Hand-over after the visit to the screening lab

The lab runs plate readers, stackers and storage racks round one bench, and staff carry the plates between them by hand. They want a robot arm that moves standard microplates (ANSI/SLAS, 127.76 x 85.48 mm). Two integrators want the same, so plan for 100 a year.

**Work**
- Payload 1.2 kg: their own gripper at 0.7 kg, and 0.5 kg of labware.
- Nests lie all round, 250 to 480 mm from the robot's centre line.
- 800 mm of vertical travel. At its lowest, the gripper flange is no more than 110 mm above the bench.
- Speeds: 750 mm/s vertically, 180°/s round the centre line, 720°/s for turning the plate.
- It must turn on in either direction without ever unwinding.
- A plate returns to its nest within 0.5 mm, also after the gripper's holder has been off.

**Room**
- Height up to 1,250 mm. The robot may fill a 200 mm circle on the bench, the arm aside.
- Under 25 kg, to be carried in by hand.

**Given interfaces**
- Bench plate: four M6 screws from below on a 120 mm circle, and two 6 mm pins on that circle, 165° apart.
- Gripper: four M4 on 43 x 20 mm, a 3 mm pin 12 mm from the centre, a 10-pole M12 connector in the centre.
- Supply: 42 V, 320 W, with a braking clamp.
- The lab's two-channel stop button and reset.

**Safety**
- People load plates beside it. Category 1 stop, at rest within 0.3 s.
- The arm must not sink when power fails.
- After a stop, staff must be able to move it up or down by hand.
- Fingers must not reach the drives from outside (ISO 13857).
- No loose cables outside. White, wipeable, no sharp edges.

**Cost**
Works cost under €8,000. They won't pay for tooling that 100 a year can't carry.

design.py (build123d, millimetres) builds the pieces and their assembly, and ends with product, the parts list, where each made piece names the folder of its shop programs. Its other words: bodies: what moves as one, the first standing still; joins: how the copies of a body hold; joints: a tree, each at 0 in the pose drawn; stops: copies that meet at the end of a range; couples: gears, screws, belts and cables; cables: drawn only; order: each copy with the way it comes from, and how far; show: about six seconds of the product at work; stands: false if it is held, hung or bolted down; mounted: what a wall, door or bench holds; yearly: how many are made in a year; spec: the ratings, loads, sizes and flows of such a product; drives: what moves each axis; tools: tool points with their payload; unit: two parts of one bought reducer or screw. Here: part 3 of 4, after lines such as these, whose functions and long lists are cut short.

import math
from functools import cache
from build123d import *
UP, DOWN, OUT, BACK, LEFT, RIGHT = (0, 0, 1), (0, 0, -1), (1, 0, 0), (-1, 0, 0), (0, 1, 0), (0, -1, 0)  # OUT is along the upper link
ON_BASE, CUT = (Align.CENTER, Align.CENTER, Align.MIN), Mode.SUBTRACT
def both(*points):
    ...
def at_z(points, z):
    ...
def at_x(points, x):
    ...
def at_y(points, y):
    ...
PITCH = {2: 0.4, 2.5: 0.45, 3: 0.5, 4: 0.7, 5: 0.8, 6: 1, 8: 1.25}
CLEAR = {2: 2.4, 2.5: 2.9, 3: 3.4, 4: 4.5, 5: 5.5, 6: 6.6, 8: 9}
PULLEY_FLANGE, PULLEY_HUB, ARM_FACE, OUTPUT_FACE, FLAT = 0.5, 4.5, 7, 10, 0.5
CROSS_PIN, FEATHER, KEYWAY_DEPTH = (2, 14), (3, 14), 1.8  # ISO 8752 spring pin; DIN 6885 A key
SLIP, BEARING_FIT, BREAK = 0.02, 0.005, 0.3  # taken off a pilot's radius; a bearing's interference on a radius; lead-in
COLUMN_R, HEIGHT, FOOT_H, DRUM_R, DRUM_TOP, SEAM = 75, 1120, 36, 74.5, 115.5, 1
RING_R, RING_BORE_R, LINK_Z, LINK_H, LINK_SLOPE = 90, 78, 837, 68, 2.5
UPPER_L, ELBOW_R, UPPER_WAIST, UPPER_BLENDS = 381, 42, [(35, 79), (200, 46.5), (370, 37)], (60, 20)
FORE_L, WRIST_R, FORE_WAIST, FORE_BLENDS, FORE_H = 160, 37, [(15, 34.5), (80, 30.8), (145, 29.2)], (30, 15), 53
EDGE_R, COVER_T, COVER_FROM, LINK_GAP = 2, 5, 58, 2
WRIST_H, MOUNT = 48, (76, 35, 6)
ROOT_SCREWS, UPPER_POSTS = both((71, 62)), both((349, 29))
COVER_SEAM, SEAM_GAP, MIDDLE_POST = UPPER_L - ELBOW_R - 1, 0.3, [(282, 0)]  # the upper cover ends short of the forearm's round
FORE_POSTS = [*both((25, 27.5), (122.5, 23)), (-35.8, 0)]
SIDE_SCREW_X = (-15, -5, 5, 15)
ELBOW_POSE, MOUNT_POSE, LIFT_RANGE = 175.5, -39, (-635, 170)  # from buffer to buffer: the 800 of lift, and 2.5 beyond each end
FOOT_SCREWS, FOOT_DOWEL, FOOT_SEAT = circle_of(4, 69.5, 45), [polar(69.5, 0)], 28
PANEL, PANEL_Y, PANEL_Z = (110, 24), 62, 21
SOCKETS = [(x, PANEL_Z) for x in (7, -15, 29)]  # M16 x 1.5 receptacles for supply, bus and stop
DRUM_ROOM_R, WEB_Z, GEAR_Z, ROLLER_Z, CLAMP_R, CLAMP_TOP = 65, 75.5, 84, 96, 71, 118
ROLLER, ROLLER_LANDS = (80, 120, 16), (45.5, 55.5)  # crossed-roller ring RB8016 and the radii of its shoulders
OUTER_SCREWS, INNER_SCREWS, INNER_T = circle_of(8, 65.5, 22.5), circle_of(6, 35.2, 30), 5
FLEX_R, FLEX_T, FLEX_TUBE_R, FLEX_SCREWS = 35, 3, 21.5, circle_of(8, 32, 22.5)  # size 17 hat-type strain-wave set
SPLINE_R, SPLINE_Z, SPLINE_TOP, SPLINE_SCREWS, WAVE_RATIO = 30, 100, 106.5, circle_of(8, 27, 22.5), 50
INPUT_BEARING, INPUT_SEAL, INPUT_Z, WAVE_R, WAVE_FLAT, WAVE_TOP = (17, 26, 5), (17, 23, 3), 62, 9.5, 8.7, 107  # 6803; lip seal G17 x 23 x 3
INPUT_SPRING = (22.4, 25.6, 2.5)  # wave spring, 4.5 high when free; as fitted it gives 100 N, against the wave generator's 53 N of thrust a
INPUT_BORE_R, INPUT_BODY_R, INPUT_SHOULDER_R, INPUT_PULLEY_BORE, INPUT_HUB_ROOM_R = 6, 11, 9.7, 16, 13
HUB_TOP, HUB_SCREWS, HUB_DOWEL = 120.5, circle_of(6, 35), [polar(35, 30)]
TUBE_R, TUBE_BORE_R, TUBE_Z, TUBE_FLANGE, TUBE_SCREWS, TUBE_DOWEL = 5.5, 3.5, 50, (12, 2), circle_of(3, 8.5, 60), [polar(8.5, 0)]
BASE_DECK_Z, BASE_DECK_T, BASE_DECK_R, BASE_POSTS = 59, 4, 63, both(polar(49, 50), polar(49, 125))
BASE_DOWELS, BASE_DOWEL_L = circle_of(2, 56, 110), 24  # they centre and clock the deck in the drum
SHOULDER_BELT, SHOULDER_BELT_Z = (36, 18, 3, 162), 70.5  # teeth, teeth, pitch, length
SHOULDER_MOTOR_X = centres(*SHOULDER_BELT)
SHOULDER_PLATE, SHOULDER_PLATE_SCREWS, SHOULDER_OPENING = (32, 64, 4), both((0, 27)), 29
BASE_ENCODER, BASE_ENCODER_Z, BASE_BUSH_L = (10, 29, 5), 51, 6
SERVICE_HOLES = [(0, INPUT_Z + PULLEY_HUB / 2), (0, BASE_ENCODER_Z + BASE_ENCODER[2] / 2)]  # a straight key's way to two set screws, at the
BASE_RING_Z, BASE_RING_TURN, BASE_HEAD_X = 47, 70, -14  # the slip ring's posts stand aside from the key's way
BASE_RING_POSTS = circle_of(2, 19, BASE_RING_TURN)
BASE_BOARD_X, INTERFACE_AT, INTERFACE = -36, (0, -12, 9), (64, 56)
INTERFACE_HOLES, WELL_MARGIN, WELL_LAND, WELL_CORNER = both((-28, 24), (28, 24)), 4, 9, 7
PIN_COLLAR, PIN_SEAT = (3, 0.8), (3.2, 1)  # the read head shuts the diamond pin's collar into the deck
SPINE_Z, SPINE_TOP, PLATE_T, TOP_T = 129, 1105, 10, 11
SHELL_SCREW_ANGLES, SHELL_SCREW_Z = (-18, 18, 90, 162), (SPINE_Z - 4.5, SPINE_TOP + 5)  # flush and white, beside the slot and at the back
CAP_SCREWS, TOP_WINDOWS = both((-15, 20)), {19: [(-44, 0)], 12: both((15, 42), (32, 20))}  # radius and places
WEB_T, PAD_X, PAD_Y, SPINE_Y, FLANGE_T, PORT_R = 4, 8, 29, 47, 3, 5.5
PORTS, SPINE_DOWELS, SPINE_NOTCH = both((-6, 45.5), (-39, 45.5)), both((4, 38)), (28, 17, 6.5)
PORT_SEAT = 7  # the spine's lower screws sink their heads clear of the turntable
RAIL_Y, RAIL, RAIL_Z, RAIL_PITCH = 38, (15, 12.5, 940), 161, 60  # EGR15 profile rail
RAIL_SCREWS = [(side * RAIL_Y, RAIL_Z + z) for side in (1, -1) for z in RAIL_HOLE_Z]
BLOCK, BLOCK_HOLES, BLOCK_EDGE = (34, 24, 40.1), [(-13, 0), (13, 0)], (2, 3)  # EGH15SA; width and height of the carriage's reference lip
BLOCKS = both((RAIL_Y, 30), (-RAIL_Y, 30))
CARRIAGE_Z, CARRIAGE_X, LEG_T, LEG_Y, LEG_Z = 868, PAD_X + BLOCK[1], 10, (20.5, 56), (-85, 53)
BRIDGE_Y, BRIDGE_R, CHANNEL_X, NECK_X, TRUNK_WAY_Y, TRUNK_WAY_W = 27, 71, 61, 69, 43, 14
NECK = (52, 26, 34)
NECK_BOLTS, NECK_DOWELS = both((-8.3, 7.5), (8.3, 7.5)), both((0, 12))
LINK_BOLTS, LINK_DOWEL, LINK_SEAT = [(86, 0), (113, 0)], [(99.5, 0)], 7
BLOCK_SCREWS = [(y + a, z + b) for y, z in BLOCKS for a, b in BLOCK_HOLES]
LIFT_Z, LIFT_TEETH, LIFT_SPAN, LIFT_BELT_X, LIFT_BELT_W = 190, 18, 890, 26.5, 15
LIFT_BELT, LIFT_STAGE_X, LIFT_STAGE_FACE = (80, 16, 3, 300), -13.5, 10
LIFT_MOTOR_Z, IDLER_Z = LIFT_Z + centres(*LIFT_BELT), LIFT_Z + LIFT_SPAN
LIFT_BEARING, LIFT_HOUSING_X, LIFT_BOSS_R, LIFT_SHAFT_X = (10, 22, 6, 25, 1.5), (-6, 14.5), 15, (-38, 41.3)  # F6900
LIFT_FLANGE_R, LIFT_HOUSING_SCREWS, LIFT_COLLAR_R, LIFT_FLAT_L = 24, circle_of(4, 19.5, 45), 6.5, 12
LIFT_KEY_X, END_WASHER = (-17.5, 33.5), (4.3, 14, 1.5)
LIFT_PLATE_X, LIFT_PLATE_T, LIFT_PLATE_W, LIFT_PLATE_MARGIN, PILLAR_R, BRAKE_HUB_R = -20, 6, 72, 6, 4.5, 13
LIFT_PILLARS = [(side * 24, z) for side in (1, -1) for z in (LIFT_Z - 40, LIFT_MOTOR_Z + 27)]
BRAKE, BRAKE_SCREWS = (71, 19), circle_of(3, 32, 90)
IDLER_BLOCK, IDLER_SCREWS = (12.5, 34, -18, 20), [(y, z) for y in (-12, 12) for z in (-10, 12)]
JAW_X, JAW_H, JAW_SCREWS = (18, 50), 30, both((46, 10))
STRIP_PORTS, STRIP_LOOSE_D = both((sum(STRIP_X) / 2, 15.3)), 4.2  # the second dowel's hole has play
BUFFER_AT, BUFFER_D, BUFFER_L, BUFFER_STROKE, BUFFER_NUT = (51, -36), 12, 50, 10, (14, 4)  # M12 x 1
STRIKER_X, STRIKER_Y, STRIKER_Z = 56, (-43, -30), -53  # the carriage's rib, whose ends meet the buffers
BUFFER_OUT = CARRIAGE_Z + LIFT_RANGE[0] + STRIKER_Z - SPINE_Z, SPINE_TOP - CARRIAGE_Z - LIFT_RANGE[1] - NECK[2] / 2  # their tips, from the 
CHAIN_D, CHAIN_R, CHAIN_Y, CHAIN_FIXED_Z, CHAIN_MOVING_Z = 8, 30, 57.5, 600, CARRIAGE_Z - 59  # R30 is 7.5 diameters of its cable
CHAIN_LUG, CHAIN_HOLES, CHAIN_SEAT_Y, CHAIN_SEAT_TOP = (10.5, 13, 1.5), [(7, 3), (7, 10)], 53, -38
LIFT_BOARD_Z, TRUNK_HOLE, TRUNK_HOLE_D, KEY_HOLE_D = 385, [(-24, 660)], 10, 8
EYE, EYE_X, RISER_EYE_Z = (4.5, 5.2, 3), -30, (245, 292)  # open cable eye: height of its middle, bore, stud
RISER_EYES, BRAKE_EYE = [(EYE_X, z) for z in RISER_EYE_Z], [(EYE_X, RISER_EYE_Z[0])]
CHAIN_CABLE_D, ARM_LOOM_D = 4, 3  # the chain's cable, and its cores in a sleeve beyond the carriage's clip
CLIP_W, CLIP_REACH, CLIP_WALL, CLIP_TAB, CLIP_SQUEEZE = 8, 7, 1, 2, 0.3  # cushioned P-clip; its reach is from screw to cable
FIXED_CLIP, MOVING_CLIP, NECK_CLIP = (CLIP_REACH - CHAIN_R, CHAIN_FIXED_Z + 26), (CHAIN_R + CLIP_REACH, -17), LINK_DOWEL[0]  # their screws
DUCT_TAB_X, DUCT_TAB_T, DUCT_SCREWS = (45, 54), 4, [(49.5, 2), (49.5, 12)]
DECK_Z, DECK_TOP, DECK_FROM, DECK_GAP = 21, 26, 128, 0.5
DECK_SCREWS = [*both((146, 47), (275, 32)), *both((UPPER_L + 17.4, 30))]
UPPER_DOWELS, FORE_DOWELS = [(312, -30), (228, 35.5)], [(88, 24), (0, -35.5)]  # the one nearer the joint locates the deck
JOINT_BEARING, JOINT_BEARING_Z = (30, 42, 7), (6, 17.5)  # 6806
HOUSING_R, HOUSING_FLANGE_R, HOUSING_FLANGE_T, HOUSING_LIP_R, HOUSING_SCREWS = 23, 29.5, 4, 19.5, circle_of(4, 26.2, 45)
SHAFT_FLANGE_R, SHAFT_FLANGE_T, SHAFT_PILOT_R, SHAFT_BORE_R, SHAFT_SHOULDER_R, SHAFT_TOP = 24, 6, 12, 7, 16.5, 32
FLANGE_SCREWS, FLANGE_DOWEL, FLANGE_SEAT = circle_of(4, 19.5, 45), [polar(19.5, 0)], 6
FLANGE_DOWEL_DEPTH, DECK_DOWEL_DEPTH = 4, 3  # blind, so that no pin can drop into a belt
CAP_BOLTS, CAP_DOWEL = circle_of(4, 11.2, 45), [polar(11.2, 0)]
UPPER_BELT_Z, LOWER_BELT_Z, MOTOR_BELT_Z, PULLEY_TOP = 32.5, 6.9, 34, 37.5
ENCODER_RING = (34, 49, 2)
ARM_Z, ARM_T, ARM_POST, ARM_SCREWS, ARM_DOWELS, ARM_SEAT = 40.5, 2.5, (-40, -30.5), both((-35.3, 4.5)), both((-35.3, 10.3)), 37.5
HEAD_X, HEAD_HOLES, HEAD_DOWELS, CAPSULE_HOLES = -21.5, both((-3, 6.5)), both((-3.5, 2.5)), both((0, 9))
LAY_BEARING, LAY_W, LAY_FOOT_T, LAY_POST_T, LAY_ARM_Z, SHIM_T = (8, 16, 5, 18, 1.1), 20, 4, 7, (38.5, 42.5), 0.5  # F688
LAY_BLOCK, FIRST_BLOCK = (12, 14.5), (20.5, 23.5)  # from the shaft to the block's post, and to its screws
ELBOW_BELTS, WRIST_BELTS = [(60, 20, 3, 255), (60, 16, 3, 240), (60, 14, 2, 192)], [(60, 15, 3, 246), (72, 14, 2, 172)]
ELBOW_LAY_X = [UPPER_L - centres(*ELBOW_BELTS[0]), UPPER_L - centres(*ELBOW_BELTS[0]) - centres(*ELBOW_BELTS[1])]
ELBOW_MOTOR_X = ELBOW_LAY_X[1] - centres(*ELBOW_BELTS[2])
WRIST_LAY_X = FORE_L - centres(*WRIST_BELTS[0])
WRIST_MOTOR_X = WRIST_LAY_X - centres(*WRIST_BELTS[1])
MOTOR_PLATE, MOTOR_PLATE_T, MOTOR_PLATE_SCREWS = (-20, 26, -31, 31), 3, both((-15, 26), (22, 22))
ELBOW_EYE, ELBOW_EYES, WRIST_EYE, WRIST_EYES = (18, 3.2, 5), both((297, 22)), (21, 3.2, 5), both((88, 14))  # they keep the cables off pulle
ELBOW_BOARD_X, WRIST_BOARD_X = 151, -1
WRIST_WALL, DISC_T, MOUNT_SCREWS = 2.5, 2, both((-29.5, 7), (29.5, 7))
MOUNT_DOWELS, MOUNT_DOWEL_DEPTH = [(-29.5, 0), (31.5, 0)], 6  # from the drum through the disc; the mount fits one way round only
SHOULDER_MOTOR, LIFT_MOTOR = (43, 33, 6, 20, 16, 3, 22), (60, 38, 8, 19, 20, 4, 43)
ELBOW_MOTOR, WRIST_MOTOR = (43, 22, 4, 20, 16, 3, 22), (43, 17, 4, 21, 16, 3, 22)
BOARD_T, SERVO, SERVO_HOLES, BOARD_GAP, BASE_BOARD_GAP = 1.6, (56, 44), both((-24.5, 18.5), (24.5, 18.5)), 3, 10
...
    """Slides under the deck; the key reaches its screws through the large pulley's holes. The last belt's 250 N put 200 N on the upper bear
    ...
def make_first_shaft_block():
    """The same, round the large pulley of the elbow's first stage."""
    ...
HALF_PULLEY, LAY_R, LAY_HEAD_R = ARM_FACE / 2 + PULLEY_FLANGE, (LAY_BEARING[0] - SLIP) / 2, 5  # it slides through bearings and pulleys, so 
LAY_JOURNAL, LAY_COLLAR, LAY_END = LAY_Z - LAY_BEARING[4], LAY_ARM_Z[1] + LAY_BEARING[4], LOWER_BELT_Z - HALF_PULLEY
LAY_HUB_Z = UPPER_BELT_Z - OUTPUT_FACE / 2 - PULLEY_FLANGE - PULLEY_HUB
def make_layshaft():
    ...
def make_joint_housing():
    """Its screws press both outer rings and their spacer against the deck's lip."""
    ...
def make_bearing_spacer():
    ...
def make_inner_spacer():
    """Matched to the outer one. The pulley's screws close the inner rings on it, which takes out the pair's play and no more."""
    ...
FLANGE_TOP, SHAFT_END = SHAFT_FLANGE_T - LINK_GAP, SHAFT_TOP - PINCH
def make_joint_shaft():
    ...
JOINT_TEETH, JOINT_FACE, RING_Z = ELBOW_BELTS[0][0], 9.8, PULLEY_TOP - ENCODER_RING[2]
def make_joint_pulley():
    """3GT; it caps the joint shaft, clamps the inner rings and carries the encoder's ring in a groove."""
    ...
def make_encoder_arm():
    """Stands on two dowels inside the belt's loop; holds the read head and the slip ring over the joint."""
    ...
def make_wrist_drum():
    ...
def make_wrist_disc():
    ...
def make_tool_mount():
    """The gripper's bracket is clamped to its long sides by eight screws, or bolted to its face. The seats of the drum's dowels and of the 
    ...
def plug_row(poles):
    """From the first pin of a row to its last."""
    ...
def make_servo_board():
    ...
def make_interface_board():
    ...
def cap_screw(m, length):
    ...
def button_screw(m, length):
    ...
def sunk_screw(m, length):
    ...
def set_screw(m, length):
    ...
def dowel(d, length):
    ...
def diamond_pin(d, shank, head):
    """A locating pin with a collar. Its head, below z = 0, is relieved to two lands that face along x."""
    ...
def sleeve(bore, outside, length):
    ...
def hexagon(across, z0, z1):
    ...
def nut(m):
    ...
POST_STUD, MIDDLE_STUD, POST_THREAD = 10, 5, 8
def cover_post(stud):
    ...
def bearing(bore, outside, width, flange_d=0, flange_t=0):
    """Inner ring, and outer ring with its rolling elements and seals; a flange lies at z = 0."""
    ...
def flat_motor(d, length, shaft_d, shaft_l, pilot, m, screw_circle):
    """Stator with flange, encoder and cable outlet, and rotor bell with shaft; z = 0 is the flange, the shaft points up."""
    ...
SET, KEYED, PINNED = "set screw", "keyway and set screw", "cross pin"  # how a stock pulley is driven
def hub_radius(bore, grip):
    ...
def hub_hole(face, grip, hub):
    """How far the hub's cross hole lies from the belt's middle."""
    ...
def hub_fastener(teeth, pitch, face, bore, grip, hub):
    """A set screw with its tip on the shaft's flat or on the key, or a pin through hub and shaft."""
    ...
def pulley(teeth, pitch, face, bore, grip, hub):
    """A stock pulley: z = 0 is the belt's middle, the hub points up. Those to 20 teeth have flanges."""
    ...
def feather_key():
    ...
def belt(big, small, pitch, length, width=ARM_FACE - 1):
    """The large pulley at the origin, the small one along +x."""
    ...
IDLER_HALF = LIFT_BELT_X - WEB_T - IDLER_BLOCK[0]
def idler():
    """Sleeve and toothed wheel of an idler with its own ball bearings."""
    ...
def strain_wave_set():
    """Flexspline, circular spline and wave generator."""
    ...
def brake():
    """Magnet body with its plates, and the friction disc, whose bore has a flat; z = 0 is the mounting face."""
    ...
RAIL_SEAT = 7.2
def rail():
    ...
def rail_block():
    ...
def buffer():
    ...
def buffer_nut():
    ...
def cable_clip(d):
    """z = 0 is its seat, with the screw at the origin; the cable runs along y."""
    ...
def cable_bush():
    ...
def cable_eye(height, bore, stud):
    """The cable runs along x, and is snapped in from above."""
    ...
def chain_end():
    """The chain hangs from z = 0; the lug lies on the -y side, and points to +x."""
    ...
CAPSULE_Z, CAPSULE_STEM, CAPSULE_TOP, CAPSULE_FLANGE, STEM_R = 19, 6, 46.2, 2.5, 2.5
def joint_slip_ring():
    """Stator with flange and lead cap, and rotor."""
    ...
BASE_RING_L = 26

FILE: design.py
def shoulder_slip_ring():
    """Stator, with z = 0 on top of its flange, and rotor."""
    with BuildPart() as stator:
        turned([(0, -BASE_RING_L), (11, -BASE_RING_L, 1), (11, 0), (STEM_R + SLIP, 0), (STEM_R + SLIP, -2.98), (7.02, -2.98), (7.02, -22.02), (0, -22.02)])
        for turn in (BASE_RING_TURN, BASE_RING_TURN + 180):
            pad(Rot(0, 0, turn) * plate(8, 23, -5, 5, 3), -2.4, 0)
        rod(CLEAR[2.5] / 2, -2.4, 0, BASE_RING_POSTS, CUT)
    with BuildPart() as rotor:
        turned([(0, -22), (7, -22), (7, -3), (STEM_R, -3), (STEM_R, 10, BREAK), (0, 10)])
    return stator.part, rotor.part


def shoulder_encoder_ring():
    """On a hub with a D bore, whose flat the set screw draws onto the tube's; the tube's shoulder sets the gap to the read head."""
    with BuildPart() as ring:
        add(sleeve(*BASE_ENCODER))
        block(-TUBE_R, -TUBE_FLAT, -3, 3, 0, BASE_ENCODER[2])
        with Locations(Plane.YZ):
            rod(1.5, 0, BASE_ENCODER[1] / 2, [(0, BASE_ENCODER[2] / 2)], CUT)
    return ring.part


HEAD_T = 2.5


def read_head():
    with BuildPart() as head:
        pad(plate(-6.5, 6.5, -10, 10, 1.5), -HEAD_T, 0)
        rod(1, -HEAD_T, 0, HEAD_HOLES + HEAD_DOWELS, CUT)
    return head.part


def receptacle():
    with BuildPart() as socket:
        turned([(0, -10), (8, -10), (8, 0), (6, 0), (6, 13, 0.5), (4.2, 13), (4.2, 5), (0, 5)])
        hexagon(17, 0, 3.5)
    return socket.part


def release_button():
    with BuildPart() as button:
        turned([(0, -20), (5, -20), (5, -14), (6, -14), (6, 0), (7, 0), (7, 1.5, 0.5), (4.5, 1.5), (4.5, 1), (0, 1)])
    return button.part


def tool_socket():
    with BuildPart() as socket:
        turned([(0, -2), (4.2, -2), (4.2, -MOUNT[2]), (6, -MOUNT[2], BREAK), (6, 0), (7.5, 0), (7.5, 2), (4.5, 2), (4.5, 10), (0, 10)])
    return socket.part


@cache
def plug(size):
    with BuildPart() as housing:
        block(-size[0] / 2, size[0] / 2, -size[1] / 2, size[1] / 2, 0, size[2])
        block(-size[0] / 2, -size[0] / 2 + 1, -1.5, 1.5, size[2] - 1, size[2], CUT)  # the key
    return housing.part


def power_plugs(poles):
    """The Nano-Fit plugs with so many poles, on the servo boards and then on the interface board."""
    places = [(place, row) for place in BOARDS for row in SERVO_POWER] + [(INTERFACE_BOARD, row) for row in INTERFACE_POWER]
    return [place * Pos(x, y, BOARD_T) * Rot(0, 0, turn) * plug((PLUG_L, plug_row(poles) + 2 * PLUG_RIM, PLUG_H)) for place, (x, y, turn, count) in places if count == poles]


def power_stage():
    with BuildPart() as chip:
        Box(*STAGE, align=ON_BASE)
    return chip.part


def heat_sink():
    long, wide, high = SINK_SIZE
    with BuildPart() as sink:
        Box(long, wide, 1.5, align=ON_BASE)
        with GridLocations(1, (wide - 1) / (SINK_FINS - 1), 1, SINK_FINS):
            Box(long, 1, high, align=ON_BASE)
    return sink.part


# ======== Where things stand ========
FLIP, QUARTER, THIRD, HALF = Rot(180, 0, 0), Rot(0, 0, 90), Rot(0, 0, 120), Rot(0, 0, 180)
ON_WEB = Plane.YZ.location  # z out of the spine, y up
CARRIAGE, UPPER = Pos(0, 0, CARRIAGE_Z), Pos(0, 0, LINK_Z)
FORE = UPPER * Pos(UPPER_L, 0, -LINK_GAP - FORE_H) * Rot(0, 0, ELBOW_POSE)
JOINTS = [UPPER * Pos(UPPER_L, 0, 0), FORE * Pos(FORE_L, 0, 0)]  # elbow and wrist: their fixed sides
SHAFTS = [JOINTS[0] * Rot(0, 0, ELBOW_POSE), JOINTS[1] * Rot(0, 0, MOUNT_POSE - ELBOW_POSE)]
WRIST = SHAFTS[1] * Pos(0, 0, -LINK_GAP)
TOOL = WRIST * Pos(0, 0, -WRIST_H)
LAYS = [UPPER * Pos(ELBOW_LAY_X[0], 0, 0), UPPER * Pos(ELBOW_LAY_X[1], 0, 0), FORE * Pos(WRIST_LAY_X, 0, 0)]
LIFT_AXIS, IDLER = ON_WEB * Pos(0, LIFT_Z, 0), ON_WEB * Pos(0, IDLER_Z, LIFT_BELT_X)
BRAKE_AT = LIFT_AXIS * Pos(0, 0, LIFT_PLATE_X - LIFT_PLATE_T) * FLIP
SHOULDER_MOTOR_Z = BASE_DECK_Z - SHOULDER_PLATE[2]
SHOULDER_PLATE_AT, MOTOR_PLATE_AT = Pos(SHOULDER_MOTOR_X, 0, SHOULDER_MOTOR_Z), UPPER * Pos(ELBOW_MOTOR_X, 0, DECK_TOP)
MOTORS = dict(shoulder=SHOULDER_PLATE_AT * THIRD, lift=ON_WEB * Pos(0, LIFT_MOTOR_Z, LIFT_PLATE_X - LIFT_PLATE_T) * QUARTER * HALF,
              elbow=MOTOR_PLATE_AT * THIRD, wrist=FORE * Pos(WRIST_MOTOR_X, 0, DECK_TOP) * FLIP)
ROTORS = {name: MOTORS[name] * Rot(0, 0, turn) for name, turn in dict(shoulder=-120, lift=180, elbow=-30, wrist=90).items()}
BOARDS = [Pos(BASE_BOARD_X, 0, BASE_DECK_Z - BASE_BOARD_GAP) * Rot(0, 0, -90) * FLIP, ON_WEB * Pos(0, LIFT_BOARD_Z, -BOARD_GAP) * Rot(0, 0, -90) * FLIP,
          UPPER * Pos(ELBOW_BOARD_X, 0, DECK_Z - BOARD_GAP) * Rot(0, 0, -90) * FLIP, FORE * Pos(WRIST_BOARD_X, 0, DECK_Z - BOARD_GAP) * FLIP]
INTERFACE_BOARD = Pos(*INTERFACE_AT)
JAW = CARRIAGE * Pos(0, -LIFT_BACK_R, 0) * Rot(90, 0, 0)
BUFFER_SEATS = [Pos(*BUFFER_AT, SPINE_Z), Pos(*BUFFER_AT, SPINE_TOP) * FLIP]
CHAIN_ENDS = [Pos(-CHAIN_R, CHAIN_Y, CHAIN_FIXED_Z), Pos(CHAIN_R, CHAIN_Y, CHAIN_MOVING_Z)]
CLIPS = [Pos(FIXED_CLIP[0], CHAIN_SEAT_Y, FIXED_CLIP[1]) * Rot(-90, 0, 180), CARRIAGE * Pos(MOVING_CLIP[0], LEG_Y[1], MOVING_CLIP[1]) * Rot(-90, 0, 180), CARRIAGE * Pos(*NECK_CLIP, -NECK[2] / 2) * QUARTER * FLIP]
RELEASE_BUTTON = UPPER * facing([RELEASE_AT], RELEASE_WAY)[0]
READ_HEADS = [Pos(BASE_HEAD_X, 0, BASE_DECK_Z), *[j * Pos(HEAD_X, 0, ARM_Z) for j in JOINTS]]

# Stock pulleys: teeth, pitch, face, bore, drive and hub length; and where each copy stands.
ON_LAYSHAFT, FIRST_HUB = (LAY_BEARING[0], PINNED, PULLEY_HUB), MOTOR_BELT_Z - HALF_PULLEY - LAY_HUB_Z

PULLEYS = {
    "Shoulder motor pulley": ((SHOULDER_BELT[1], 3, ARM_FACE, SHOULDER_MOTOR[2], SET, PULLEY_HUB), [ROTORS["shoulder"] * Pos(0, 0, SHOULDER_BELT_Z - SHOULDER_MOTOR_Z) * FLIP]),
    "Input pulley": ((SHOULDER_BELT[0], 3, ARM_FACE, INPUT_PULLEY_BORE, SET, PULLEY_HUB), [QUARTER * Pos(0, 0, SHOULDER_BELT_Z) * FLIP]),
    "Lift motor pulley": ((LIFT_BELT[1], 3, LIFT_STAGE_FACE, LIFT_MOTOR[2], SET, PULLEY_HUB), [ROTORS["lift"] * Pos(0, 0, LIFT_STAGE_X - LIFT_PLATE_X + LIFT_PLATE_T) * FLIP]),
    "Arm motor pulley": ((ELBOW_BELTS[2][1], 2, ARM_FACE, ELBOW_MOTOR[2], SET, PULLEY_HUB), [ROTORS["elbow"] * Pos(0, 0, MOTOR_BELT_Z - DECK_TOP), ROTORS["wrist"] * Pos(0, 0, DECK_TOP - LOWER_BELT_Z) * FLIP]),
    "Layshaft pulley": ((ELBOW_BELTS[0][1], 3, OUTPUT_FACE, *ON_LAYSHAFT), [LAYS[0] * QUARTER * Pos(0, 0, UPPER_BELT_Z) * FLIP]),
    "Elbow second pulley": ((ELBOW_BELTS[1][0], 3, ARM_FACE, *ON_LAYSHAFT), [LAYS[0] * QUARTER * Pos(0, 0, LOWER_BELT_Z)]),
    "First shaft pulley": ((ELBOW_BELTS[1][1], 3, ARM_FACE, *ON_LAYSHAFT), [LAYS[1] * QUARTER * Pos(0, 0, LOWER_BELT_Z)]),
    "Elbow first pulley": ((ELBOW_BELTS[2][0], 2, ARM_FACE, LAY_BEARING[0], PINNED, FIRST_HUB), [LAYS[1] * QUARTER * Pos(0, 0, MOTOR_BELT_Z) * FLIP]),
    "Wrist layshaft pulley": ((WRIST_BELTS[0][1], 3, OUTPUT_FACE, *ON_LAYSHAFT), [LAYS[2] * QUARTER * Pos(0, 0, UPPER_BELT_Z) * FLIP]),
    "Wrist first pulley": ((WRIST_BELTS[1][0], 2, ARM_FACE, *ON_LAYSHAFT), [LAYS[2] * QUARTER * Pos(0, 0, LOWER_BELT_Z)]),
    "Lift stage pulley": ((LIFT_BELT[0], 3, LIFT_STAGE_FACE, LIFT_BEARING[0], KEYED, 6), [LIFT_AXIS * Pos(0, 0, LIFT_STAGE_X) * FLIP]),
    "Lift pulley": ((LIFT_TEETH, 5, LIFT_BELT_W + 2, LIFT_BEARING[0], KEYED, 6), [LIFT_AXIS * Pos(0, 0, LIFT_BELT_X)]),
}
LIFT_PULLEY_END = LIFT_BELT_X + LIFT_BELT_W / 2 + 1 + PULLEY_FLANGE + PULLEYS["Lift pulley"][0][5]


def pulleys(name):
    size, places = PULLEYS[name]
    return [place * pulley(*size) for place in places]


def hub_fasteners(grip):
    return [place * hub_fastener(*size) for size, places in PULLEYS.values() if size[4] == grip for place in places]


def fitted(piece, points, way, *frames):
    """Copies of a screw or pin at the points, with -z along the way, in each of the frames."""
    return [frame * place * piece for frame in frames or [Pos()] for place in facing(points, way)]


if __name__ == "__main__":
    flexspline, circular_spline, wave_generator = strain_wave_set()
    brake_body, brake_disc = brake()
    idler_sleeve, idler_wheel = idler()
    capsule_stator, capsule_rotor = joint_slip_ring()
    base_ring_stator, base_ring_rotor = shoulder_slip_ring()
    guide_rail, runner, stop, end, head, socket, key = rail(), rail_block(), buffer(), chain_end(), read_head(), receptacle(), feather_key()
    rim, lay_block, layshaft, servo_board = make_rim(), make_layshaft_block(), make_layshaft(), make_servo_board()
    housing, spacer, inner_spacer, joint_shaft, joint_pulley, encoder_arm = make_joint_housing(), make_bearing_spacer(), make_inner_spacer(), make_joint_shaft(), make_joint_pulley(), make_encoder_arm()
    stage, sink = power_stage(), heat_sink()
    input_bearings = [Pos(0, 0, z) for z in INPUT_BEARING_Z]
    lift_bearings = [LIFT_AXIS * Pos(0, 0, LIFT_JOURNAL), LIFT_AXIS * Pos(0, 0, LIFT_COLLAR) * FLIP]
    lay_bearings = [lay * side for lay in LAYS for side in (Pos(0, 0, LAY_JOURNAL), Pos(0, 0, LAY_COLLAR) * FLIP)]
    joint_bearings = [joint * Pos(0, 0, z) for joint in JOINTS for z in JOINT_BEARING_Z]

    assembly = Compound(children=[
        make_foot(),  # Foot-1
        make_drum(),  # Drum-1
        make_outer_clamp(),  # Outer clamp-1
        make_inner_clamp(),  # Inner clamp-1
        make_turntable(),  # Turntable-1
        QUARTER * make_input_shaft(),  # Input shaft-1
        make_cable_tube(),  # Cable tube-1
        Pos(0, 0, BASE_DECK_Z) * make_base_deck(),  # Base deck-1
        SHOULDER_PLATE_AT * make_shoulder_plate(),  # Shoulder plate-1
        Pos(0, 0, ROLLER_Z) * bearing(*ROLLER)[0],  # Roller ring inner-1
        Pos(0, 0, ROLLER_Z) * bearing(*ROLLER)[1],  # Roller ring outer-1
        *[place * bearing(*INPUT_BEARING)[0] for place in input_bearings],  # Input bearing inner
        *[place * bearing(*INPUT_BEARING)[1] for place in input_bearings],  # Input bearing outer
        Pos(0, 0, INPUT_SPRING_Z) * sleeve(*INPUT_SPRING),  # Input spring-1
        flexspline,  # Flexspline-1
        circular_spline,  # Circular spline-1
        QUARTER * wave_generator,  # Wave generator-1
        Pos(0, 0, WEB_Z) * sleeve(*INPUT_SEAL),  # Input seal-1
        *fitted(set_screw(6, 8), at_y(SERVICE_HOLES, DRUM_R - 0.2), RIGHT),  # Service plug
        MOTORS["shoulder"] * flat_motor(*SHOULDER_MOTOR)[0],  # Shoulder stator-1
        ROTORS["shoulder"] * flat_motor(*SHOULDER_MOTOR)[1],  # Shoulder rotor-1
        *pulleys("Shoulder motor pulley"),  # Shoulder motor pulley
        *pulleys("Input pulley"),  # Input pulley
        Pos(0, 0, SHOULDER_BELT_Z) * belt(*SHOULDER_BELT),  # Shoulder belt-1
        Pos(0, 0, BASE_ENCODER_Z) * QUARTER * shoulder_encoder_ring(),  # Shoulder encoder ring-1
        *fitted(set_screw(3, 8), at_y(SERVICE_HOLES[1:], TUBE_END_R + 8), RIGHT),  # Encoder set screw
        Pos(0, 0, TUBE_Z) * sleeve(2 * STEM_R, 2 * TUBE_BORE_R, BASE_BUSH_L),  # Tube bush-1
        Pos(0, 0, BASE_RING_Z) * base_ring_stator,  # Shoulder slip ring stator-1
        Pos(0, 0, BASE_RING_Z) * base_ring_rotor,  # Shoulder slip ring rotor-1
        *fitted(sleeve(4.3, 8, WEB_Z - BASE_DECK_Z - BASE_DECK_T), at_z(BASE_POSTS, BASE_DECK_Z + BASE_DECK_T), DOWN),  # Base deck spacer
        *fitted(sleeve(2.7, 5, BASE_DECK_Z - BASE_RING_Z), at_z(BASE_RING_POSTS, BASE_RING_Z), DOWN),  # Slip ring spacer
        *fitted(socket, at_y(SOCKETS[:1], PANEL_Y), RIGHT),  # Supply receptacle
        *fitted(socket, at_y(SOCKETS[1:2], PANEL_Y), RIGHT),  # Bus receptacle
        *fitted(socket, at_y(SOCKETS[2:], PANEL_Y), RIGHT),  # Stop receptacle
        *fitted(dowel(5, BASE_DOWEL_L), at_z(BASE_DOWELS, BASE_DECK_Z), DOWN),  # Base deck dowel
        *fitted(dowel(2, 6), at_z(HEAD_DOWELS[:1], BASE_DECK_T), UP, READ_HEADS[0]),  # Head dowel
        READ_HEADS[0] * Pos(*HEAD_DOWELS[1], PIN_SEAT[1] - PIN_COLLAR[1]) * diamond_pin(2, 3.5, 2),  # Head diamond pin-1
        *fitted(dowel(2, 6), at_z(TUBE_DOWEL, HUB_TOP + TUBE_FLANGE[1]), UP),  # Tube dowel
        *fitted(cap_screw(4, 16), at_z(FOOT_SCREWS, FOOT_SEAT), UP),  # Foot screw
        *fitted(cap_screw(4, 10), at_z(OUTER_SCREWS, CLAMP_TOP - 4), DOWN),  # Outer clamp screw
        *fitted(sunk_screw(3, 12), at_z(INNER_SCREWS, ROLLER_Z - INNER_T), UP),  # Inner clamp screw
        *fitted(cap_screw(3, 8), at_z(FLEX_SCREWS, GEAR_Z + FLEX_T), DOWN),  # Flexspline screw
        *fitted(cap_screw(3, 12), at_z(SPLINE_SCREWS, SPLINE_Z), UP),  # Circular spline screw
        *fitted(cap_screw(2.5, 6), at_z(TUBE_SCREWS, HUB_TOP + TUBE_FLANGE[1]), DOWN),  # Tube screw
        *fitted(cap_screw(4, 25), at_z(BASE_POSTS, BASE_DECK_Z), UP),  # Base deck screw
        *fitted(button_screw(3, 8), at_z(motor_holes(SHOULDER_MOTOR), SHOULDER_PLATE[2]), DOWN, SHOULDER_PLATE_AT),  # Shoulder motor screw
        *fitted(cap_screw(4, 8), at_z(SHOULDER_PLATE_SCREWS, 0), UP, SHOULDER_PLATE_AT),  # Shoulder plate screw
        *fitted(cap_screw(2, 6), at_z(HEAD_HOLES, BASE_DECK_T), DOWN, READ_HEADS[0]),  # Shoulder head screw
        *fitted(cap_screw(2.5, 18), at_z(BASE_RING_POSTS, BASE_RING_Z - 2.4), UP),  # Slip ring screw

        make_column_foot(),  # Column foot-1
        make_spine(),  # Spine-1
        make_column_shell(),  # Column shell-1
        make_top_plate(),  # Top plate-1
        make_top_cap(),  # Top cap-1
        make_slot_strip(),  # Slot strip-1
        *[Pos(PAD_X, side * RAIL_Y, RAIL_Z) * guide_rail for side in (1, -1)],  # Rail
        LIFT_AXIS * make_lift_housing(),  # Lift housing-1
        LIFT_AXIS * make_lift_shaft(),  # Lift shaft-1
        ON_WEB * make_lift_plate(),  # Lift plate-1
        ON_WEB * Pos(0, IDLER_Z, WEB_T) * make_idler_block(),  # Idler block-1
        *[place * bearing(*LIFT_BEARING)[0] for place in lift_bearings],  # Lift bearing inner
        *[place * bearing(*LIFT_BEARING)[1] for place in lift_bearings],  # Lift bearing outer
        lift_bearings[0] * Pos(0, 0, -SHIM_T) * sleeve(10.1, 13, SHIM_T),  # Lift shim-1
        *[LIFT_AXIS * Pos(0, 0, x) * key for x in LIFT_KEY_X],  # Lift key
        LIFT_AXIS * Pos(0, 0, LIFT_PULLEY_END) * sleeve(*END_WASHER),  # End washer-1
        *fitted(button_screw(4, 8), [(0, 0, LIFT_PULLEY_END + END_WASHER[2])], DOWN, LIFT_AXIS),  # End screw
        MOTORS["lift"] * flat_motor(*LIFT_MOTOR)[0],  # Lift stator-1
        ROTORS["lift"] * flat_motor(*LIFT_MOTOR)[1],  # Lift rotor-1
        BRAKE_AT * brake_body,  # Brake body-1
        BRAKE_AT * brake_disc,  # Brake disc-1
        *pulleys("Lift motor pulley"),  # Lift motor pulley
        *pulleys("Lift stage pulley"),  # Lift stage pulley
        *pulleys("Lift pulley"),  # Lift pulley
        IDLER * idler_sleeve,  # Idler sleeve-1
        IDLER * idler_wheel,  # Idler wheel-1
        LIFT_AXIS * Pos(0, 0, LIFT_STAGE_X) * QUARTER * belt(*LIFT_BELT, LIFT_STAGE_FACE - 1),  # Lift stage belt-1
        LIFT_AXIS * Pos(0, 0, LIFT_BELT_X) * QUARTER * belt(LIFT_TEETH, LIFT_TEETH, 5, 2 * LIFT_SPAN + 5 * LIFT_TEETH, LIFT_BELT_W),  # Lift belt-1
        *[face * Pos(0, 0, out) * stop for face, out in zip(BUFFER_SEATS, BUFFER_OUT)],  # Buffer
        *[face * buffer_nut() for face in BUFFER_SEATS],  # Buffer nut
        *fitted(cable_bush(), at_y(TRUNK_HOLE, SPINE_Y), RIGHT),  # Cable bush
        *([Pos(x, FLANGE_T - SPINE_Y, z) * Rot(-90, 0, 90) * cable_eye(*EYE) for x, z in RISER_EYES] + [Pos(x, SPINE_Y - FLANGE_T, z) * Rot(90, 0, 90) * cable_eye(*EYE) for x, z in BRAKE_EYE]),  # Cable eye
        *[place * end for place in CHAIN_ENDS],  # Chain end
        *[place * cable_clip(CHAIN_CABLE_D) for place in CLIPS[:2]],  # Chain clip
        *fitted(sleeve(3.2, 6, CHAIN_SEAT_Y - SPINE_Y), at_y([*CHAIN_SCREWS, FIXED_CLIP], SPINE_Y), RIGHT),  # Chain spacer
        *fitted(nut(3), at_y([*CHAIN_SCREWS, FIXED_CLIP], SPINE_Y - FLANGE_T), LEFT),  # Chain nut
        *fitted(button_screw(3, 16), at_y(CHAIN_SCREWS, CHAIN_SEAT_Y + CHAIN_LUG[2]) + at_y([FIXED_CLIP], CHAIN_SEAT_Y + CLIP_TAB), RIGHT),  # Fixed chain screw
        *fitted(cap_screw(5, 12), at_z(HUB_SCREWS, SPINE_Z - 5), DOWN),  # Turntable screw
        *fitted(cap_screw(5, 16), at_z(PORTS, SPINE_Z - PLATE_T + PORT_SEAT), UP),  # Spine screw
        *fitted(cap_screw(5, 16), at_z(PORTS, SPINE_TOP + TOP_T - 6), DOWN),  # Spine screw
        *fitted(cap_screw(4, 14), at_x(RAIL_SCREWS, PAD_X + RAIL_SEAT), BACK),  # Rail screw
        *fitted(cap_screw(4, 10), at_z(LIFT_HOUSING_SCREWS, WEB_T), DOWN, LIFT_AXIS),  # Lift housing screw
        *fitted(cap_screw(4, 12), at_x(LIFT_PILLARS, WEB_T), BACK),  # Lift plate screw
        *fitted(cap_screw(4, 12), at_z(motor_holes(LIFT_MOTOR), LIFT_PLATE_T), DOWN, MOTORS["lift"]),  # Lift motor screw
        *fitted(cap_screw(3, 25), at_z(BRAKE_SCREWS, LIFT_PLATE_X - LIFT_PLATE_T - BRAKE[1]), UP, LIFT_AXIS),  # Brake screw
        *fitted(cap_screw(4, 12), at_x(shifted(IDLER_SCREWS, 0, IDLER_Z), 0), OUT),  # Idler block screw
        *fitted(cap_screw(8, 30), [(0, 0, IDLER_HALF)], DOWN, IDLER),  # Idler screw
        *fitted(cap_screw(4, 20), at_z(JACK_SCREW, SPINE_TOP + TOP_T - 5), DOWN),  # Jack screw
        *fitted(dowel(4, 10), at_z(STRIP_PORTS, SPINE_Z - 5), DOWN),  # Strip dowel
        *fitted(cap_screw(4, 16), at_z(STRIP_PORTS, SPINE_TOP + TOP_T - 5), DOWN),  # Strip screw
        *[facing([point], way)[0] * sunk_screw(3, 8) for z in SHELL_SCREW_Z for point, way in shell_screws(z, COLUMN_R)],  # Shell screw
        *fitted(sunk_screw(4, 12), at_z(CAP_SCREWS, HEIGHT), DOWN),  # Cap screw

        CARRIAGE * make_carriage(),  # Carriage-1
        CARRIAGE * make_neck(),  # Neck-1
        CARRIAGE * make_cable_duct(),  # Cable duct-1
        CLIPS[2] * cable_clip(ARM_LOOM_D),  # Neck clip-1
        JAW * make_belt_plate(),  # Belt plate-1
        JAW * make_belt_jaw(),  # Belt jaw-1
        *[CARRIAGE * Pos(PAD_X, y, z) * runner for y, z in BLOCKS],  # Rail block
        *fitted(cap_screw(4, 10), at_x(BLOCK_SCREWS, CARRIAGE_X + LEG_T - 4.5), BACK, CARRIAGE),  # Block screw
        *fitted(cap_screw(4, 35), at_y(JAW_SCREWS, STRIKER_Y[0]), LEFT, CARRIAGE),  # Jaw screw
        *fitted(cap_screw(4, 10), at_y(DUCT_SCREWS, BRIDGE_Y + DUCT_TAB_T), RIGHT, CARRIAGE),  # Duct screw
        *fitted(button_screw(3, 8), [(0, 0, CLIP_TAB)], DOWN, *CLIPS[1:]),  # Clip screw
        *fitted(button_screw(3, 8), at_y(MOVING_CHAIN_SCREWS, CHAIN_SEAT_Y + CHAIN_LUG[2]), RIGHT, CARRIAGE),  # Moving chain screw
        *fitted(cap_screw(4, 60), at_x(NECK_BOLTS, NECK_X + NECK[0]), BACK, CARRIAGE),  # Neck screw
        *fitted(cap_screw(6, 35), at_z(LINK_BOLTS, LINK_SEAT - NECK[2] / 2), UP, CARRIAGE),  # Link screw
        *fitted(dowel(6, 14), at_z(LINK_DOWEL, NECK[2] / 2 - 8), DOWN, CARRIAGE),  # Link dowel
        *fitted(dowel(4, 10), at_z(FOOT_DOWEL, FOOT_H - 6) + at_z(HUB_DOWEL, HUB_TOP - 6) + at_z(SPINE_DOWELS, SPINE_Z - 4), DOWN),  # Column dowel
        *fitted(dowel(4, 10), at_x(NECK_DOWELS, NECK_X - 5), BACK, CARRIAGE),  # Neck dowel

        UPPER * make_upper_link(),  # Upper link-1
        UPPER * make_upper_cover(),  # Upper cover-1
        UPPER * make_elbow_cover(),  # Elbow cover-1
        UPPER * FLIP * rim,  # Rim-1
        UPPER * LINK_TOP.location * rim,  # Rim-2
        RELEASE_BUTTON * release_button(),  # Brake release button-1
        UPPER * make_elbow_deck(),  # Elbow deck-1
        MOTOR_PLATE_AT * make_motor_plate(),  # Motor plate-1
        FORE * make_forearm(),  # Forearm-1
        FORE * make_forearm_cover(),  # Forearm cover-1
        FORE * make_wrist_deck(),  # Wrist deck-1
        WRIST * make_wrist_drum(),  # Wrist drum-1
        TOOL * make_wrist_disc(),  # Wrist disc-1
        TOOL * make_tool_mount(),  # Tool mount-1
        TOOL * tool_socket(),  # Tool socket-1
        *[joint * housing for joint in JOINTS],  # Joint housing
        *[joint * spacer for joint in JOINTS],  # Bearing spacer
        *[shaft * inner_spacer for shaft in SHAFTS],  # Inner spacer
        *[joint * encoder_arm for joint in JOINTS],  # Encoder arm
        *[shaft * joint_shaft for shaft in SHAFTS],  # Joint shaft
        *[shaft * joint_pulley for shaft in SHAFTS],  # Joint pulley
        *[place * bearing(*JOINT_BEARING)[0] for place in joint_bearings],  # Joint bearing inner
        *[place * bearing(*JOINT_BEARING)[1] for place in joint_bearings],  # Joint bearing outer
        *[shaft * Pos(0, 0, RING_Z) * sleeve(*ENCODER_RING) for shaft in SHAFTS],  # Joint encoder ring
        *[place * head for place in READ_HEADS],  # Read head
        *[joint * capsule_stator for joint in JOINTS],  # Joint slip ring stator
        *[shaft * capsule_rotor for shaft in SHAFTS],  # Joint slip ring rotor
        *[shaft * Pos(0, 0, CAPSULE_Z - CAPSULE_STEM) * sleeve(2 * STEM_R, 2 * SHAFT_BORE_R, 5) for shaft in SHAFTS],  # Drive bush
        *[lay * lay_block for lay in LAYS[::2]],  # Layshaft block
        LAYS[1] * HALF * make_first_shaft_block(),  # First shaft block-1
        *[lay * QUARTER * layshaft for lay in LAYS],  # Layshaft
        *[place * bearing(*LAY_BEARING)[0] for place in lay_bearings],  # Layshaft bearing inner
        *[place * bearing(*LAY_BEARING)[1] for place in lay_bearings],  # Layshaft bearing outer
        *[place * Pos(0, 0, -SHIM_T) * sleeve(8.1, 10, SHIM_T) for place in lay_bearings[::2]],  # Layshaft shim
        MOTORS["elbow"] * flat_motor(*ELBOW_MOTOR)[0],  # Elbow stator-1
        ROTORS["elbow"] * flat_motor(*ELBOW_MOTOR)[1],  # Elbow rotor-1
        MOTORS["wrist"] * flat_motor(*WRIST_MOTOR)[0],  # Wrist stator-1
        ROTORS["wrist"] * flat_motor(*WRIST_MOTOR)[1],  # Wrist rotor-1
        *pulleys("Elbow first pulley"),  # Elbow first pulley
        *pulleys("Elbow second pulley"),  # Elbow second pulley
        *pulleys("Wrist first pulley"),  # Wrist first pulley
        *pulleys("Layshaft pulley"),  # Layshaft pulley
        *pulleys("First shaft pulley"),  # First shaft pulley
        *pulleys("Wrist layshaft pulley"),  # Wrist layshaft pulley
        *pulleys("Arm motor pulley"),  # Arm motor pulley
        JOINTS[0] * Pos(0, 0, UPPER_BELT_Z) * HALF * belt(*ELBOW_BELTS[0], OUTPUT_FACE - 1),  # Elbow belt-1
        LAYS[0] * Pos(0, 0, LOWER_BELT_Z) * HALF * belt(*ELBOW_BELTS[1]),  # Elbow second belt-1
        LAYS[1] * Pos(0, 0, MOTOR_BELT_Z) * HALF * belt(*ELBOW_BELTS[2]),  # Elbow motor belt-1
        JOINTS[1] * Pos(0, 0, UPPER_BELT_Z) * HALF * belt(*WRIST_BELTS[0], OUTPUT_FACE - 1),  # Wrist belt-1
        LAYS[2] * Pos(0, 0, LOWER_BELT_Z) * HALF * belt(*WRIST_BELTS[1]),  # Wrist motor belt-1
        *hub_fasteners(SET),  # Small set screw
        *hub_fasteners(KEYED),  # Large set screw
        *hub_fasteners(PINNED),  # Cross pin
        *fitted(cap_screw(3, 8), at_z(HOUSING_SCREWS, DECK_Z - HOUSING_FLANGE_T), UP, *JOINTS),  # Housing screw
        *fitted(cap_screw(3, 8), at_z(CAP_BOLTS, PULLEY_TOP - 3), DOWN, *SHAFTS),  # Pulley screw
        *fitted(dowel(3, 10), at_z(CAP_DOWEL, SHAFT_END - 5), DOWN, *SHAFTS),  # Pulley dowel
        *fitted(cap_screw(4, 12), at_z(FLANGE_SCREWS, -LINK_GAP - FLANGE_SEAT), UP, *SHAFTS),  # Flange screw
        *fitted(dowel(3, 8), at_z(FLANGE_DOWEL, -LINK_GAP - FLANGE_DOWEL_DEPTH), DOWN, *SHAFTS),  # Flange dowel
        *fitted(cap_screw(3, 16), at_z(ARM_SCREWS, ARM_SEAT), DOWN, *JOINTS),  # Encoder arm screw
        *fitted(dowel(3, 8), at_z(ARM_DOWELS, DECK_TOP - DECK_DOWEL_DEPTH), DOWN, *JOINTS),  # Encoder arm dowel
        *fitted(cap_screw(2, 5), at_z(CAPSULE_HOLES + shifted(HEAD_HOLES, HEAD_X), ARM_Z + ARM_T), DOWN, *JOINTS),  # Sensor screw
        *[screw for lay, (_, y) in zip(LAYS, (LAY_BLOCK, FIRST_BLOCK, LAY_BLOCK)) for screw in fitted(button_screw(3, 8), at_z(both((0, y)), LAY_Z), UP, lay)],  # Layshaft block screw
        *fitted(button_screw(3, 8), at_z(motor_holes(ELBOW_MOTOR), MOTOR_PLATE_T), DOWN, MOTOR_PLATE_AT),  # Elbow motor screw
        *fitted(cap_screw(3, 8), at_z(MOTOR_PLATE_SCREWS, DECK_Z - DECK_TOP), UP, MOTOR_PLATE_AT),  # Motor plate screw
        *fitted(button_screw(3, 10), at_z(motor_holes(WRIST_MOTOR), DECK_TOP - DECK_Z), DOWN, MOTORS["wrist"]),  # Wrist motor screw
        *fitted(cap_screw(3, 10), at_z(DECK_SCREWS, DECK_Z), UP, UPPER),  # Deck screw
        *(fitted(dowel(3, 8), at_z(UPPER_DOWELS, DECK_TOP - DECK_DOWEL_DEPTH), DOWN, UPPER) + fitted(dowel(3, 8), at_z(FORE_DOWELS, DECK_TOP - DECK_DOWEL_DEPTH), DOWN, FORE)),  # Deck dowel
        *(fitted(cover_post(POST_STUD), at_z(UPPER_POSTS, DECK_Z), UP, UPPER) + fitted(cover_post(POST_STUD), at_z(FORE_POSTS, DECK_Z), UP, FORE)),  # Cover post
        *fitted(cover_post(MIDDLE_STUD), at_z(MIDDLE_POST, DECK_Z), UP, UPPER),  # Middle post
        *[UPPER * Pos(x, y, DECK_TOP) * cable_eye(*ELBOW_EYE) for x, y in ELBOW_EYES],  # Elbow cable eye
        *[FORE * Pos(x, y, DECK_TOP) * cable_eye(*WRIST_EYE) for x, y in WRIST_EYES],  # Wrist cable eye

        *(fitted(cap_screw(3, 8), at_z(UPPER_POSTS + ROOT_SCREWS + MIDDLE_POST, 3), UP, UPPER) + fitted(cap_screw(3, 8), at_z(FORE_POSTS, 3), UP, FORE)),  # Cover screw
        *fitted(dowel(3, 12), at_z(MOUNT_DOWELS, DISC_T + MOUNT_DOWEL_DEPTH), UP, TOOL),  # Mount dowel
        *fitted(cap_screw(3, 12), at_z(MOUNT_SCREWS, 3.2 - MOUNT[2]), UP, TOOL),  # Mount screw
        *fitted(cap_screw(3, 6), [(x, MOUNT[1] / 2, -MOUNT[2] / 2) for x in SIDE_SCREW_X], RIGHT, TOOL, TOOL * HALF),  # Gripper screw

        INTERFACE_BOARD * make_interface_board(),  # Interface board-1
        *[place * servo_board for place in BOARDS],  # Servo board
        *power_plugs(8),  # Trunk plug
        *power_plugs(4),  # Power plug
        *power_plugs(6),  # Stop plug
        *([place * Pos(x, y, BOARD_T) * plug(SIGNAL_PLUG) for place in BOARDS for x, y in SERVO_SIGNAL] + [INTERFACE_BOARD * Pos(*INTERFACE_BUS, BOARD_T) * QUARTER * plug(SIGNAL_PLUG)]),  # Signal plug
        *[place * Pos(*at, BOARD_T) * QUARTER * plug(BRAKE_PLUG) for place in BOARDS for at in (SERVO_BRAKE, SERVO_RELEASE)],  # Brake plug
        *[place * Pos(*STAGE_AT, BOARD_T) * stage for place in BOARDS],  # Power stage
        *[place * Pos(*SINK_AT, BOARD_T + STAGE[2]) * sink for place in BOARDS[:2]],  # Heat sink
        *fitted(sleeve(2.7, 5, BASE_BOARD_GAP), at_z(SERVO_HOLES, 0), UP, BOARDS[0]),  # Long board spacer
        *fitted(sleeve(2.7, 5, BOARD_GAP), at_z(SERVO_HOLES, 0), UP, *BOARDS[1:]),  # Board spacer
        *fitted(cap_screw(2.5, 16), at_z(SERVO_HOLES, BOARD_T), DOWN, BOARDS[0]),  # Long board screw
        *fitted(cap_screw(2.5, 8), at_z(SERVO_HOLES, BOARD_T), DOWN, *BOARDS[1:]),  # Board screw
        *fitted(cap_screw(3, 6), at_z(INTERFACE_HOLES, BOARD_T), DOWN, INTERFACE_BOARD),  # Interface screw
    ])


# ======== The product ========
ALUMINIUM, STAINLESS, WHITE, BARE, BLACK = "aluminium 6061-T6", "stainless steel 303", "#f4f4f2 paint", "aluminium", "black anodised aluminium"
MADE = {
    (ALUMINIUM, WHITE): ["Foot", "Drum", "Top cap", "Upper link", "Upper cover", "Elbow cover", "Forearm", "Forearm cover", "Wrist drum", "Column foot", "Top plate"],
    ("aluminium 6063-T6", WHITE): ["Column shell", "Slot strip"],
    ("aluminium 6063-T6", BARE): ["Spine"],
    ("aluminium 5052-H32", WHITE): ["Wrist disc"],
    (ALUMINIUM, BARE): ["Outer clamp", "Inner clamp", "Turntable", "Base deck", "Shoulder plate", "Lift housing", "Lift plate", "Idler block", "Carriage", "Neck", "Belt plate", "Belt jaw",
                        "Elbow deck", "Wrist deck", "Motor plate", "Joint housing", "Bearing spacer", "Inner spacer", "Joint pulley", "Encoder arm", "Layshaft block", "First shaft block"],
    (ALUMINIUM, BLACK): ["Tool mount"],
    (STAINLESS, "stainless steel"): ["Input shaft", "Cable tube", "Lift shaft", "Layshaft", "Joint shaft"],
    ("PC", "white plastic"): ["Rim"],
    ("PA12", "white plastic"): ["Cable duct"],
    ("FR4", "green plastic"): ["Servo board", "Interface board"],
}
STANDARD = {
    "ISO4762 M2x5": ["Sensor screw"], "ISO4762 M2x6": ["Shoulder head screw"], "ISO4762 M2.5x6": ["Tube screw"], "ISO4762 M2.5x8": ["Board screw"], "ISO4762 M2.5x16": ["Long board screw"], "ISO4762 M2.5x18": ["Slip ring screw"],
    "ISO4762 M3x6": ["Interface screw", "Gripper screw"], "ISO4762 M3x8": ["Flexspline screw", "Housing screw", "Pulley screw", "Cover screw", "Motor plate screw"], "ISO4762 M3x10": ["Deck screw"], "ISO4762 M3x12": ["Circular spline screw", "Mount screw"],
    "ISO4762 M3x16": ["Encoder arm screw"], "ISO4762 M3x25": ["Brake screw"], "ISO4762 M4x8": ["Shoulder plate screw"], "ISO4762 M4x10": ["Outer clamp screw", "Lift housing screw", "Block screw", "Duct screw"],
    "ISO4762 M4x12": ["Lift plate screw", "Lift motor screw", "Idler block screw", "Flange screw"], "ISO4762 M4x14": ["Rail screw"], "ISO4762 M4x16": ["Foot screw", "Strip screw"], "ISO4762 M4x35": ["Jaw screw"],
    "ISO4762 M4x20": ["Jack screw"], "ISO4762 M4x25": ["Base deck screw"], "ISO4762 M6x35": ["Link screw"], "ISO4762 M5x12": ["Turntable screw"], "ISO4762 M5x16": ["Spine screw"], "ISO4762 M4x60": ["Neck screw"],
    "ISO4762 M8x30": ["Idler screw"], "ISO7380 M4x8": ["End screw"], "ISO7380 M3x8": ["Shoulder motor screw", "Moving chain screw", "Clip screw", "Elbow motor screw", "Layshaft block screw"],
    "ISO7380 M3x10": ["Wrist motor screw"], "ISO7380 M3x16": ["Fixed chain screw"], "ISO10642 M3x8": ["Shell screw"], "ISO10642 M3x12": ["Inner clamp screw"], "ISO10642 M4x12": ["Cap screw"],
    "ISO4026 M3x4": ["Small set screw"], "ISO4026 M3x8": ["Encoder set screw"], "ISO4026 M4x4": ["Large set screw"], "ISO4026 M6x8": ["Service plug"], "ISO4032 M3": ["Chain nut"], "ISO2338 3x8": ["Flange dowel", "Deck dowel", "Encoder arm dowel"], "ISO2338 3x10": ["Pulley dowel"], "ISO2338 6x14": ["Link dowel"], "ISO2338 4x10": ["Column dowel", "Neck dowel", "Strip dowel"],
    "ISO2338 2x6": ["Head dowel", "Tube dowel"], "ISO2338 3x12": ["Mount dowel"], "ISO2338 5x24": ["Base deck dowel"],
}


def threads(points, way, m, depth, male=False, pitch=None):
    return [{"male": male, "d": m, "pitch": pitch or PITCH[m], "from": list(p), "to": list(Vector(p) + Vector(way) * depth)} for p in points]


def bought(name, material, grams=None, finish=None, tapped_holes=None):
    return {key: value for key, value in dict(bought=name, material=material, finish=finish or material, grams=grams, threads=tapped_holes).items() if value}


def bought_bearing(piece, name, grams):
    return {f"{piece} inner": bought(name, "steel", 0.4 * grams), f"{piece} outer": bought(name, "steel", 0.6 * grams)}


def bought_motor(axis, name, size, grams):
    return {f"{axis} stator": bought(name, "aluminium", 0.6 * grams, "black paint", threads(at_z(motor_holes(size), 0), DOWN, size[5], 7)), f"{axis} rotor": bought(name, "steel", 0.4 * grams)}


def bought_pulley(teeth, pitch, face, bore, grip, hub):
    start = KEYWAY_X + FEATHER[0] + 0.2 if grip == KEYED else bore / 2
    hole = grip != PINNED and threads([(start, 0, hub_hole(face, grip, hub))], OUT, 4 if grip == KEYED else 3, hub_radius(bore, grip) - start)
    return bought(f"timing pulley {BELT_KIND[pitch]}, {teeth} teeth, {face} wide, bore {bore} with {grip}", "aluminium", tapped_holes=hole)


def bought_belt(stage, width=ARM_FACE - 1):
    return bought(f"toothed belt {BELT_KIND[stage[2]]} {stage[3]} x {width}, glass cords", "rubber", finish="black rubber")


BELT_KIND, WAVE_SET = {2: "2GT", 3: "3GT", 5: "HTD 5M"}, "strain wave gear set SHG-17-50-2A"
BRAKE_NAME, IDLER_NAME = "spring-applied brake 42 V 8 W, 3.2 N m", f"toothed idler HTD 5M, {LIFT_TEETH} teeth, on ball bearings"
BASE_RING_NAME, CAPSULE_NAME = "capsule slip ring 22 mm, 4 x 10 A and 6 x 2 A", "capsule slip ring 12.5 mm in a metal case, 12 x 2 A"
BOUGHT = {
    **bought_bearing("Roller ring", "crossed roller bearing RB8016 UU, 80 x 120 x 16", 700),
    **bought_bearing("Input bearing", "ball bearing 6803-2RS, 17 x 26 x 5", 8),
    **bought_bearing("Lift bearing", "flanged ball bearing F6900-ZZ, 10 x 22 x 6", 11),
    **bought_bearing("Joint bearing", "thin-section ball bearing 6806-2RS, 30 x 42 x 7", 24),
    **bought_bearing("Layshaft bearing", "flanged ball bearing F688-ZZ, 8 x 16 x 5", 4),
    **bought_motor("Shoulder", "flat brushless servo motor 48 V 120 W, 0.17 N m, with encoder", SHOULDER_MOTOR, 170),
    **bought_motor("Lift", "flat brushless servo motor 48 V 200 W, 0.55 N m, with multi-turn absolute encoder", LIFT_MOTOR, 400),
    **bought_motor("Elbow", "flat brushless servo motor 48 V 50 W, 0.1 N m, with encoder", ELBOW_MOTOR, 115),
    **bought_motor("Wrist", "flat brushless servo motor 48 V 30 W, 0.055 N m, with encoder", WRIST_MOTOR, 80),
    **{name: bought_pulley(*size) for name, (size, _) in PULLEYS.items()},
    "Flexspline": bought(WAVE_SET, "steel", 55), "Circular spline": bought(WAVE_SET, "steel", 65), "Wave generator": bought(WAVE_SET, "steel", 55),
    "Brake body": bought(BRAKE_NAME, "steel", 360, "blackened steel"), "Brake disc": bought(BRAKE_NAME, "steel", 40),
    "Idler sleeve": bought(IDLER_NAME, "steel", 15), "Idler wheel": bought(IDLER_NAME, "aluminium", 35),
    "Shoulder belt": bought_belt(SHOULDER_BELT), "Lift stage belt": bought_belt(LIFT_BELT, LIFT_STAGE_FACE - 1), "Elbow belt": bought_belt(ELBOW_BELTS[0], OUTPUT_FACE - 1), "Elbow second belt": bought_belt(ELBOW_BELTS[1]), "Elbow motor belt": bought_belt(ELBOW_BELTS[2]),
    "Wrist belt": bought_belt(WRIST_BELTS[0], OUTPUT_FACE - 1), "Wrist motor belt": bought_belt(WRIST_BELTS[1]),
    "Lift belt": bought("toothed belt HTD 5M 1870 x 15, polyurethane with steel cords", "rubber", 115, "black rubber"),
    "Rail": bought("profile rail EGR15 x 940, hardened and ground", "steel", 1175),
    "Rail block": bought("linear guide block EGH15SA", "steel", 90, tapped_holes=threads(at_x(BLOCK_HOLES, BLOCK[1]), BACK, 4, 6)),
    "Buffer": bought("hydraulic shock absorber M12 x 1, stroke 10, 10 J, self-compensating for 3 to 36 kg", "steel", 35, "blackened steel", threads([(0, 0, -BUFFER_STROKE)], DOWN, BUFFER_D, BUFFER_L, True, 1)),
    "Buffer nut": bought("locknut M12 x 1, 14 across flats, 4 high", "steel", finish="blackened steel", tapped_holes=threads([(0, 0, 0)], UP, BUFFER_D, BUFFER_NUT[1], pitch=1)),
    **{name: bought(f"steel P-clip with rubber cushion, for {d} mm cable and M3", "steel", 1.5, "black rubber") for name, d in {"Chain clip": CHAIN_CABLE_D, "Neck clip": ARM_LOOM_D}.items()},
    "Head diamond pin": bought("diamond locating pin with collar 3 x 0.8, shank 2 m6 x 2.7, head 1.98 x 2, hardened", "steel"),
    "Cable bush": bought("rubber cable grommet 10 x 6.6", "rubber", finish="black rubber"),
    "Chain end": bought("end bracket of energy chain 8 x 8, R30", "PA6", 1, "black plastic"),
    "Shoulder slip ring stator": bought(BASE_RING_NAME, "ABS", 20, "black plastic"), "Shoulder slip ring rotor": bought(BASE_RING_NAME, "ABS", 10, "brass"),
    "Joint slip ring stator": bought(CAPSULE_NAME, "aluminium", 9, BLACK, threads(at_z(CAPSULE_HOLES, ARM_Z), DOWN, 2, CAPSULE_FLANGE)), "Joint slip ring rotor": bought(CAPSULE_NAME, "ABS", 3, "brass"),
    "Drive bush": bought("rubber bush 5 x 14 x 5", "rubber", finish="black rubber"), "Tube bush": bought("rubber bush 5 x 7 x 6", "rubber", finish="black rubber"),
    **{name: bought(f"open cable eye for {bore - 0.2:g} mm, {height} high, on an M3 steel stud", "PA6", finish="white plastic", tapped_holes=threads([(0, 0, 0)], DOWN, 3, stud, True))
       for name, (height, bore, stud) in {"Cable eye": EYE, "Elbow cable eye": ELBOW_EYE, "Wrist cable eye": WRIST_EYE}.items()},
    "Shoulder encoder ring": bought("magnetic ring 29 mm of an absolute encoder, on a hub with a D bore of 10", "steel", 15, "blackened steel", threads([(BASE_ENCODER[0] / 2, 0, BASE_ENCODER[2] / 2)], OUT, 3, (BASE_ENCODER[1] - BASE_ENCODER[0]) / 2)),
    "Joint encoder ring": bought("magnetic ring 49 mm of an absolute encoder", "steel", 14, "blackened steel"),
    "Read head": bought("absolute encoder read head 3.3 V, 17 bit, SSI", "aluminium", 3, "green plastic", threads(at_z(HEAD_HOLES, 0), DOWN, 2, HEAD_T)),
    **{f"{use} receptacle": bought(f"M12 panel receptacle, {kind}, M16 x 1.5", "brass", 22, "nickel", threads([(0, 0, 0)], DOWN, 16, 10, True, 1.5))
       for use, kind in dict(Supply="T-coded, 63 V 12 A", Bus="A-coded, 60 V 4 A", Stop="B-coded, 5 poles, 60 V 4 A").items()},
    "Power stage": bought("four half bridges DRV8432, 52 V 7 A, HSOP-36", "epoxy", 2, "black plastic"), "Heat sink": bought("finned heat sink 19 x 19 x 10, 15 K/W", "aluminium", finish=BLACK),
    "Tool socket": bought("10-pole gripper socket 60 V 2 A, M12 x 1", "brass", 8, "black plastic", threads([(0, 0, 0)], DOWN, 12, MOUNT[2], True, 1)),
    **{name: bought(f"Nano-Fit header 2 x {poles // 2} with keyed plug, 8 A", "PA6", 0.25 * poles, "black plastic") for name, poles in {"Trunk plug": 8, "Power plug": 4, "Stop plug": 6}.items()},
    **{name: bought(f"JST GH header, {poles} poles, with keyed plug", "PA6", 0.4, "white plastic") for name, poles in {"Signal plug": 6, "Brake plug": 2}.items()},
    "Brake release button": bought("flush push button, momentary, 48 V 2 A, M12 x 0.75", "stainless steel", 8, tapped_holes=threads([(0, 0, 0)], DOWN, 12, 14, True, 0.75)),
    "Input spring": bought("wave spring 22.4 x 25.6, crest to crest with shim ends, free length 4.5, 100 N at 2.5", "spring steel", 1.5, "steel"),
    "Input seal": bought("radial lip seal G17 x 23 x 3", "rubber NBR", 1, "black rubber"),
    "Lift key": bought("parallel key DIN 6885 A 3 x 3 x 14", "steel"), "End washer": bought("shaft end washer 4.3 x 14 x 1.5", "steel"), "Cross pin": bought("spring pin ISO 8752 2 x 14", "steel"),
    **{name: bought(f"hexagon standoff M3 x 16, male and female, stud {stud}", "stainless steel", tapped_holes=threads([(0, 0, 0)], DOWN, 3, stud, True) + threads([(0, 0, DECK_Z - COVER_T)], DOWN, 3, POST_THREAD))
       for name, stud in {"Cover post": POST_STUD, "Middle post": MIDDLE_STUD}.items()},
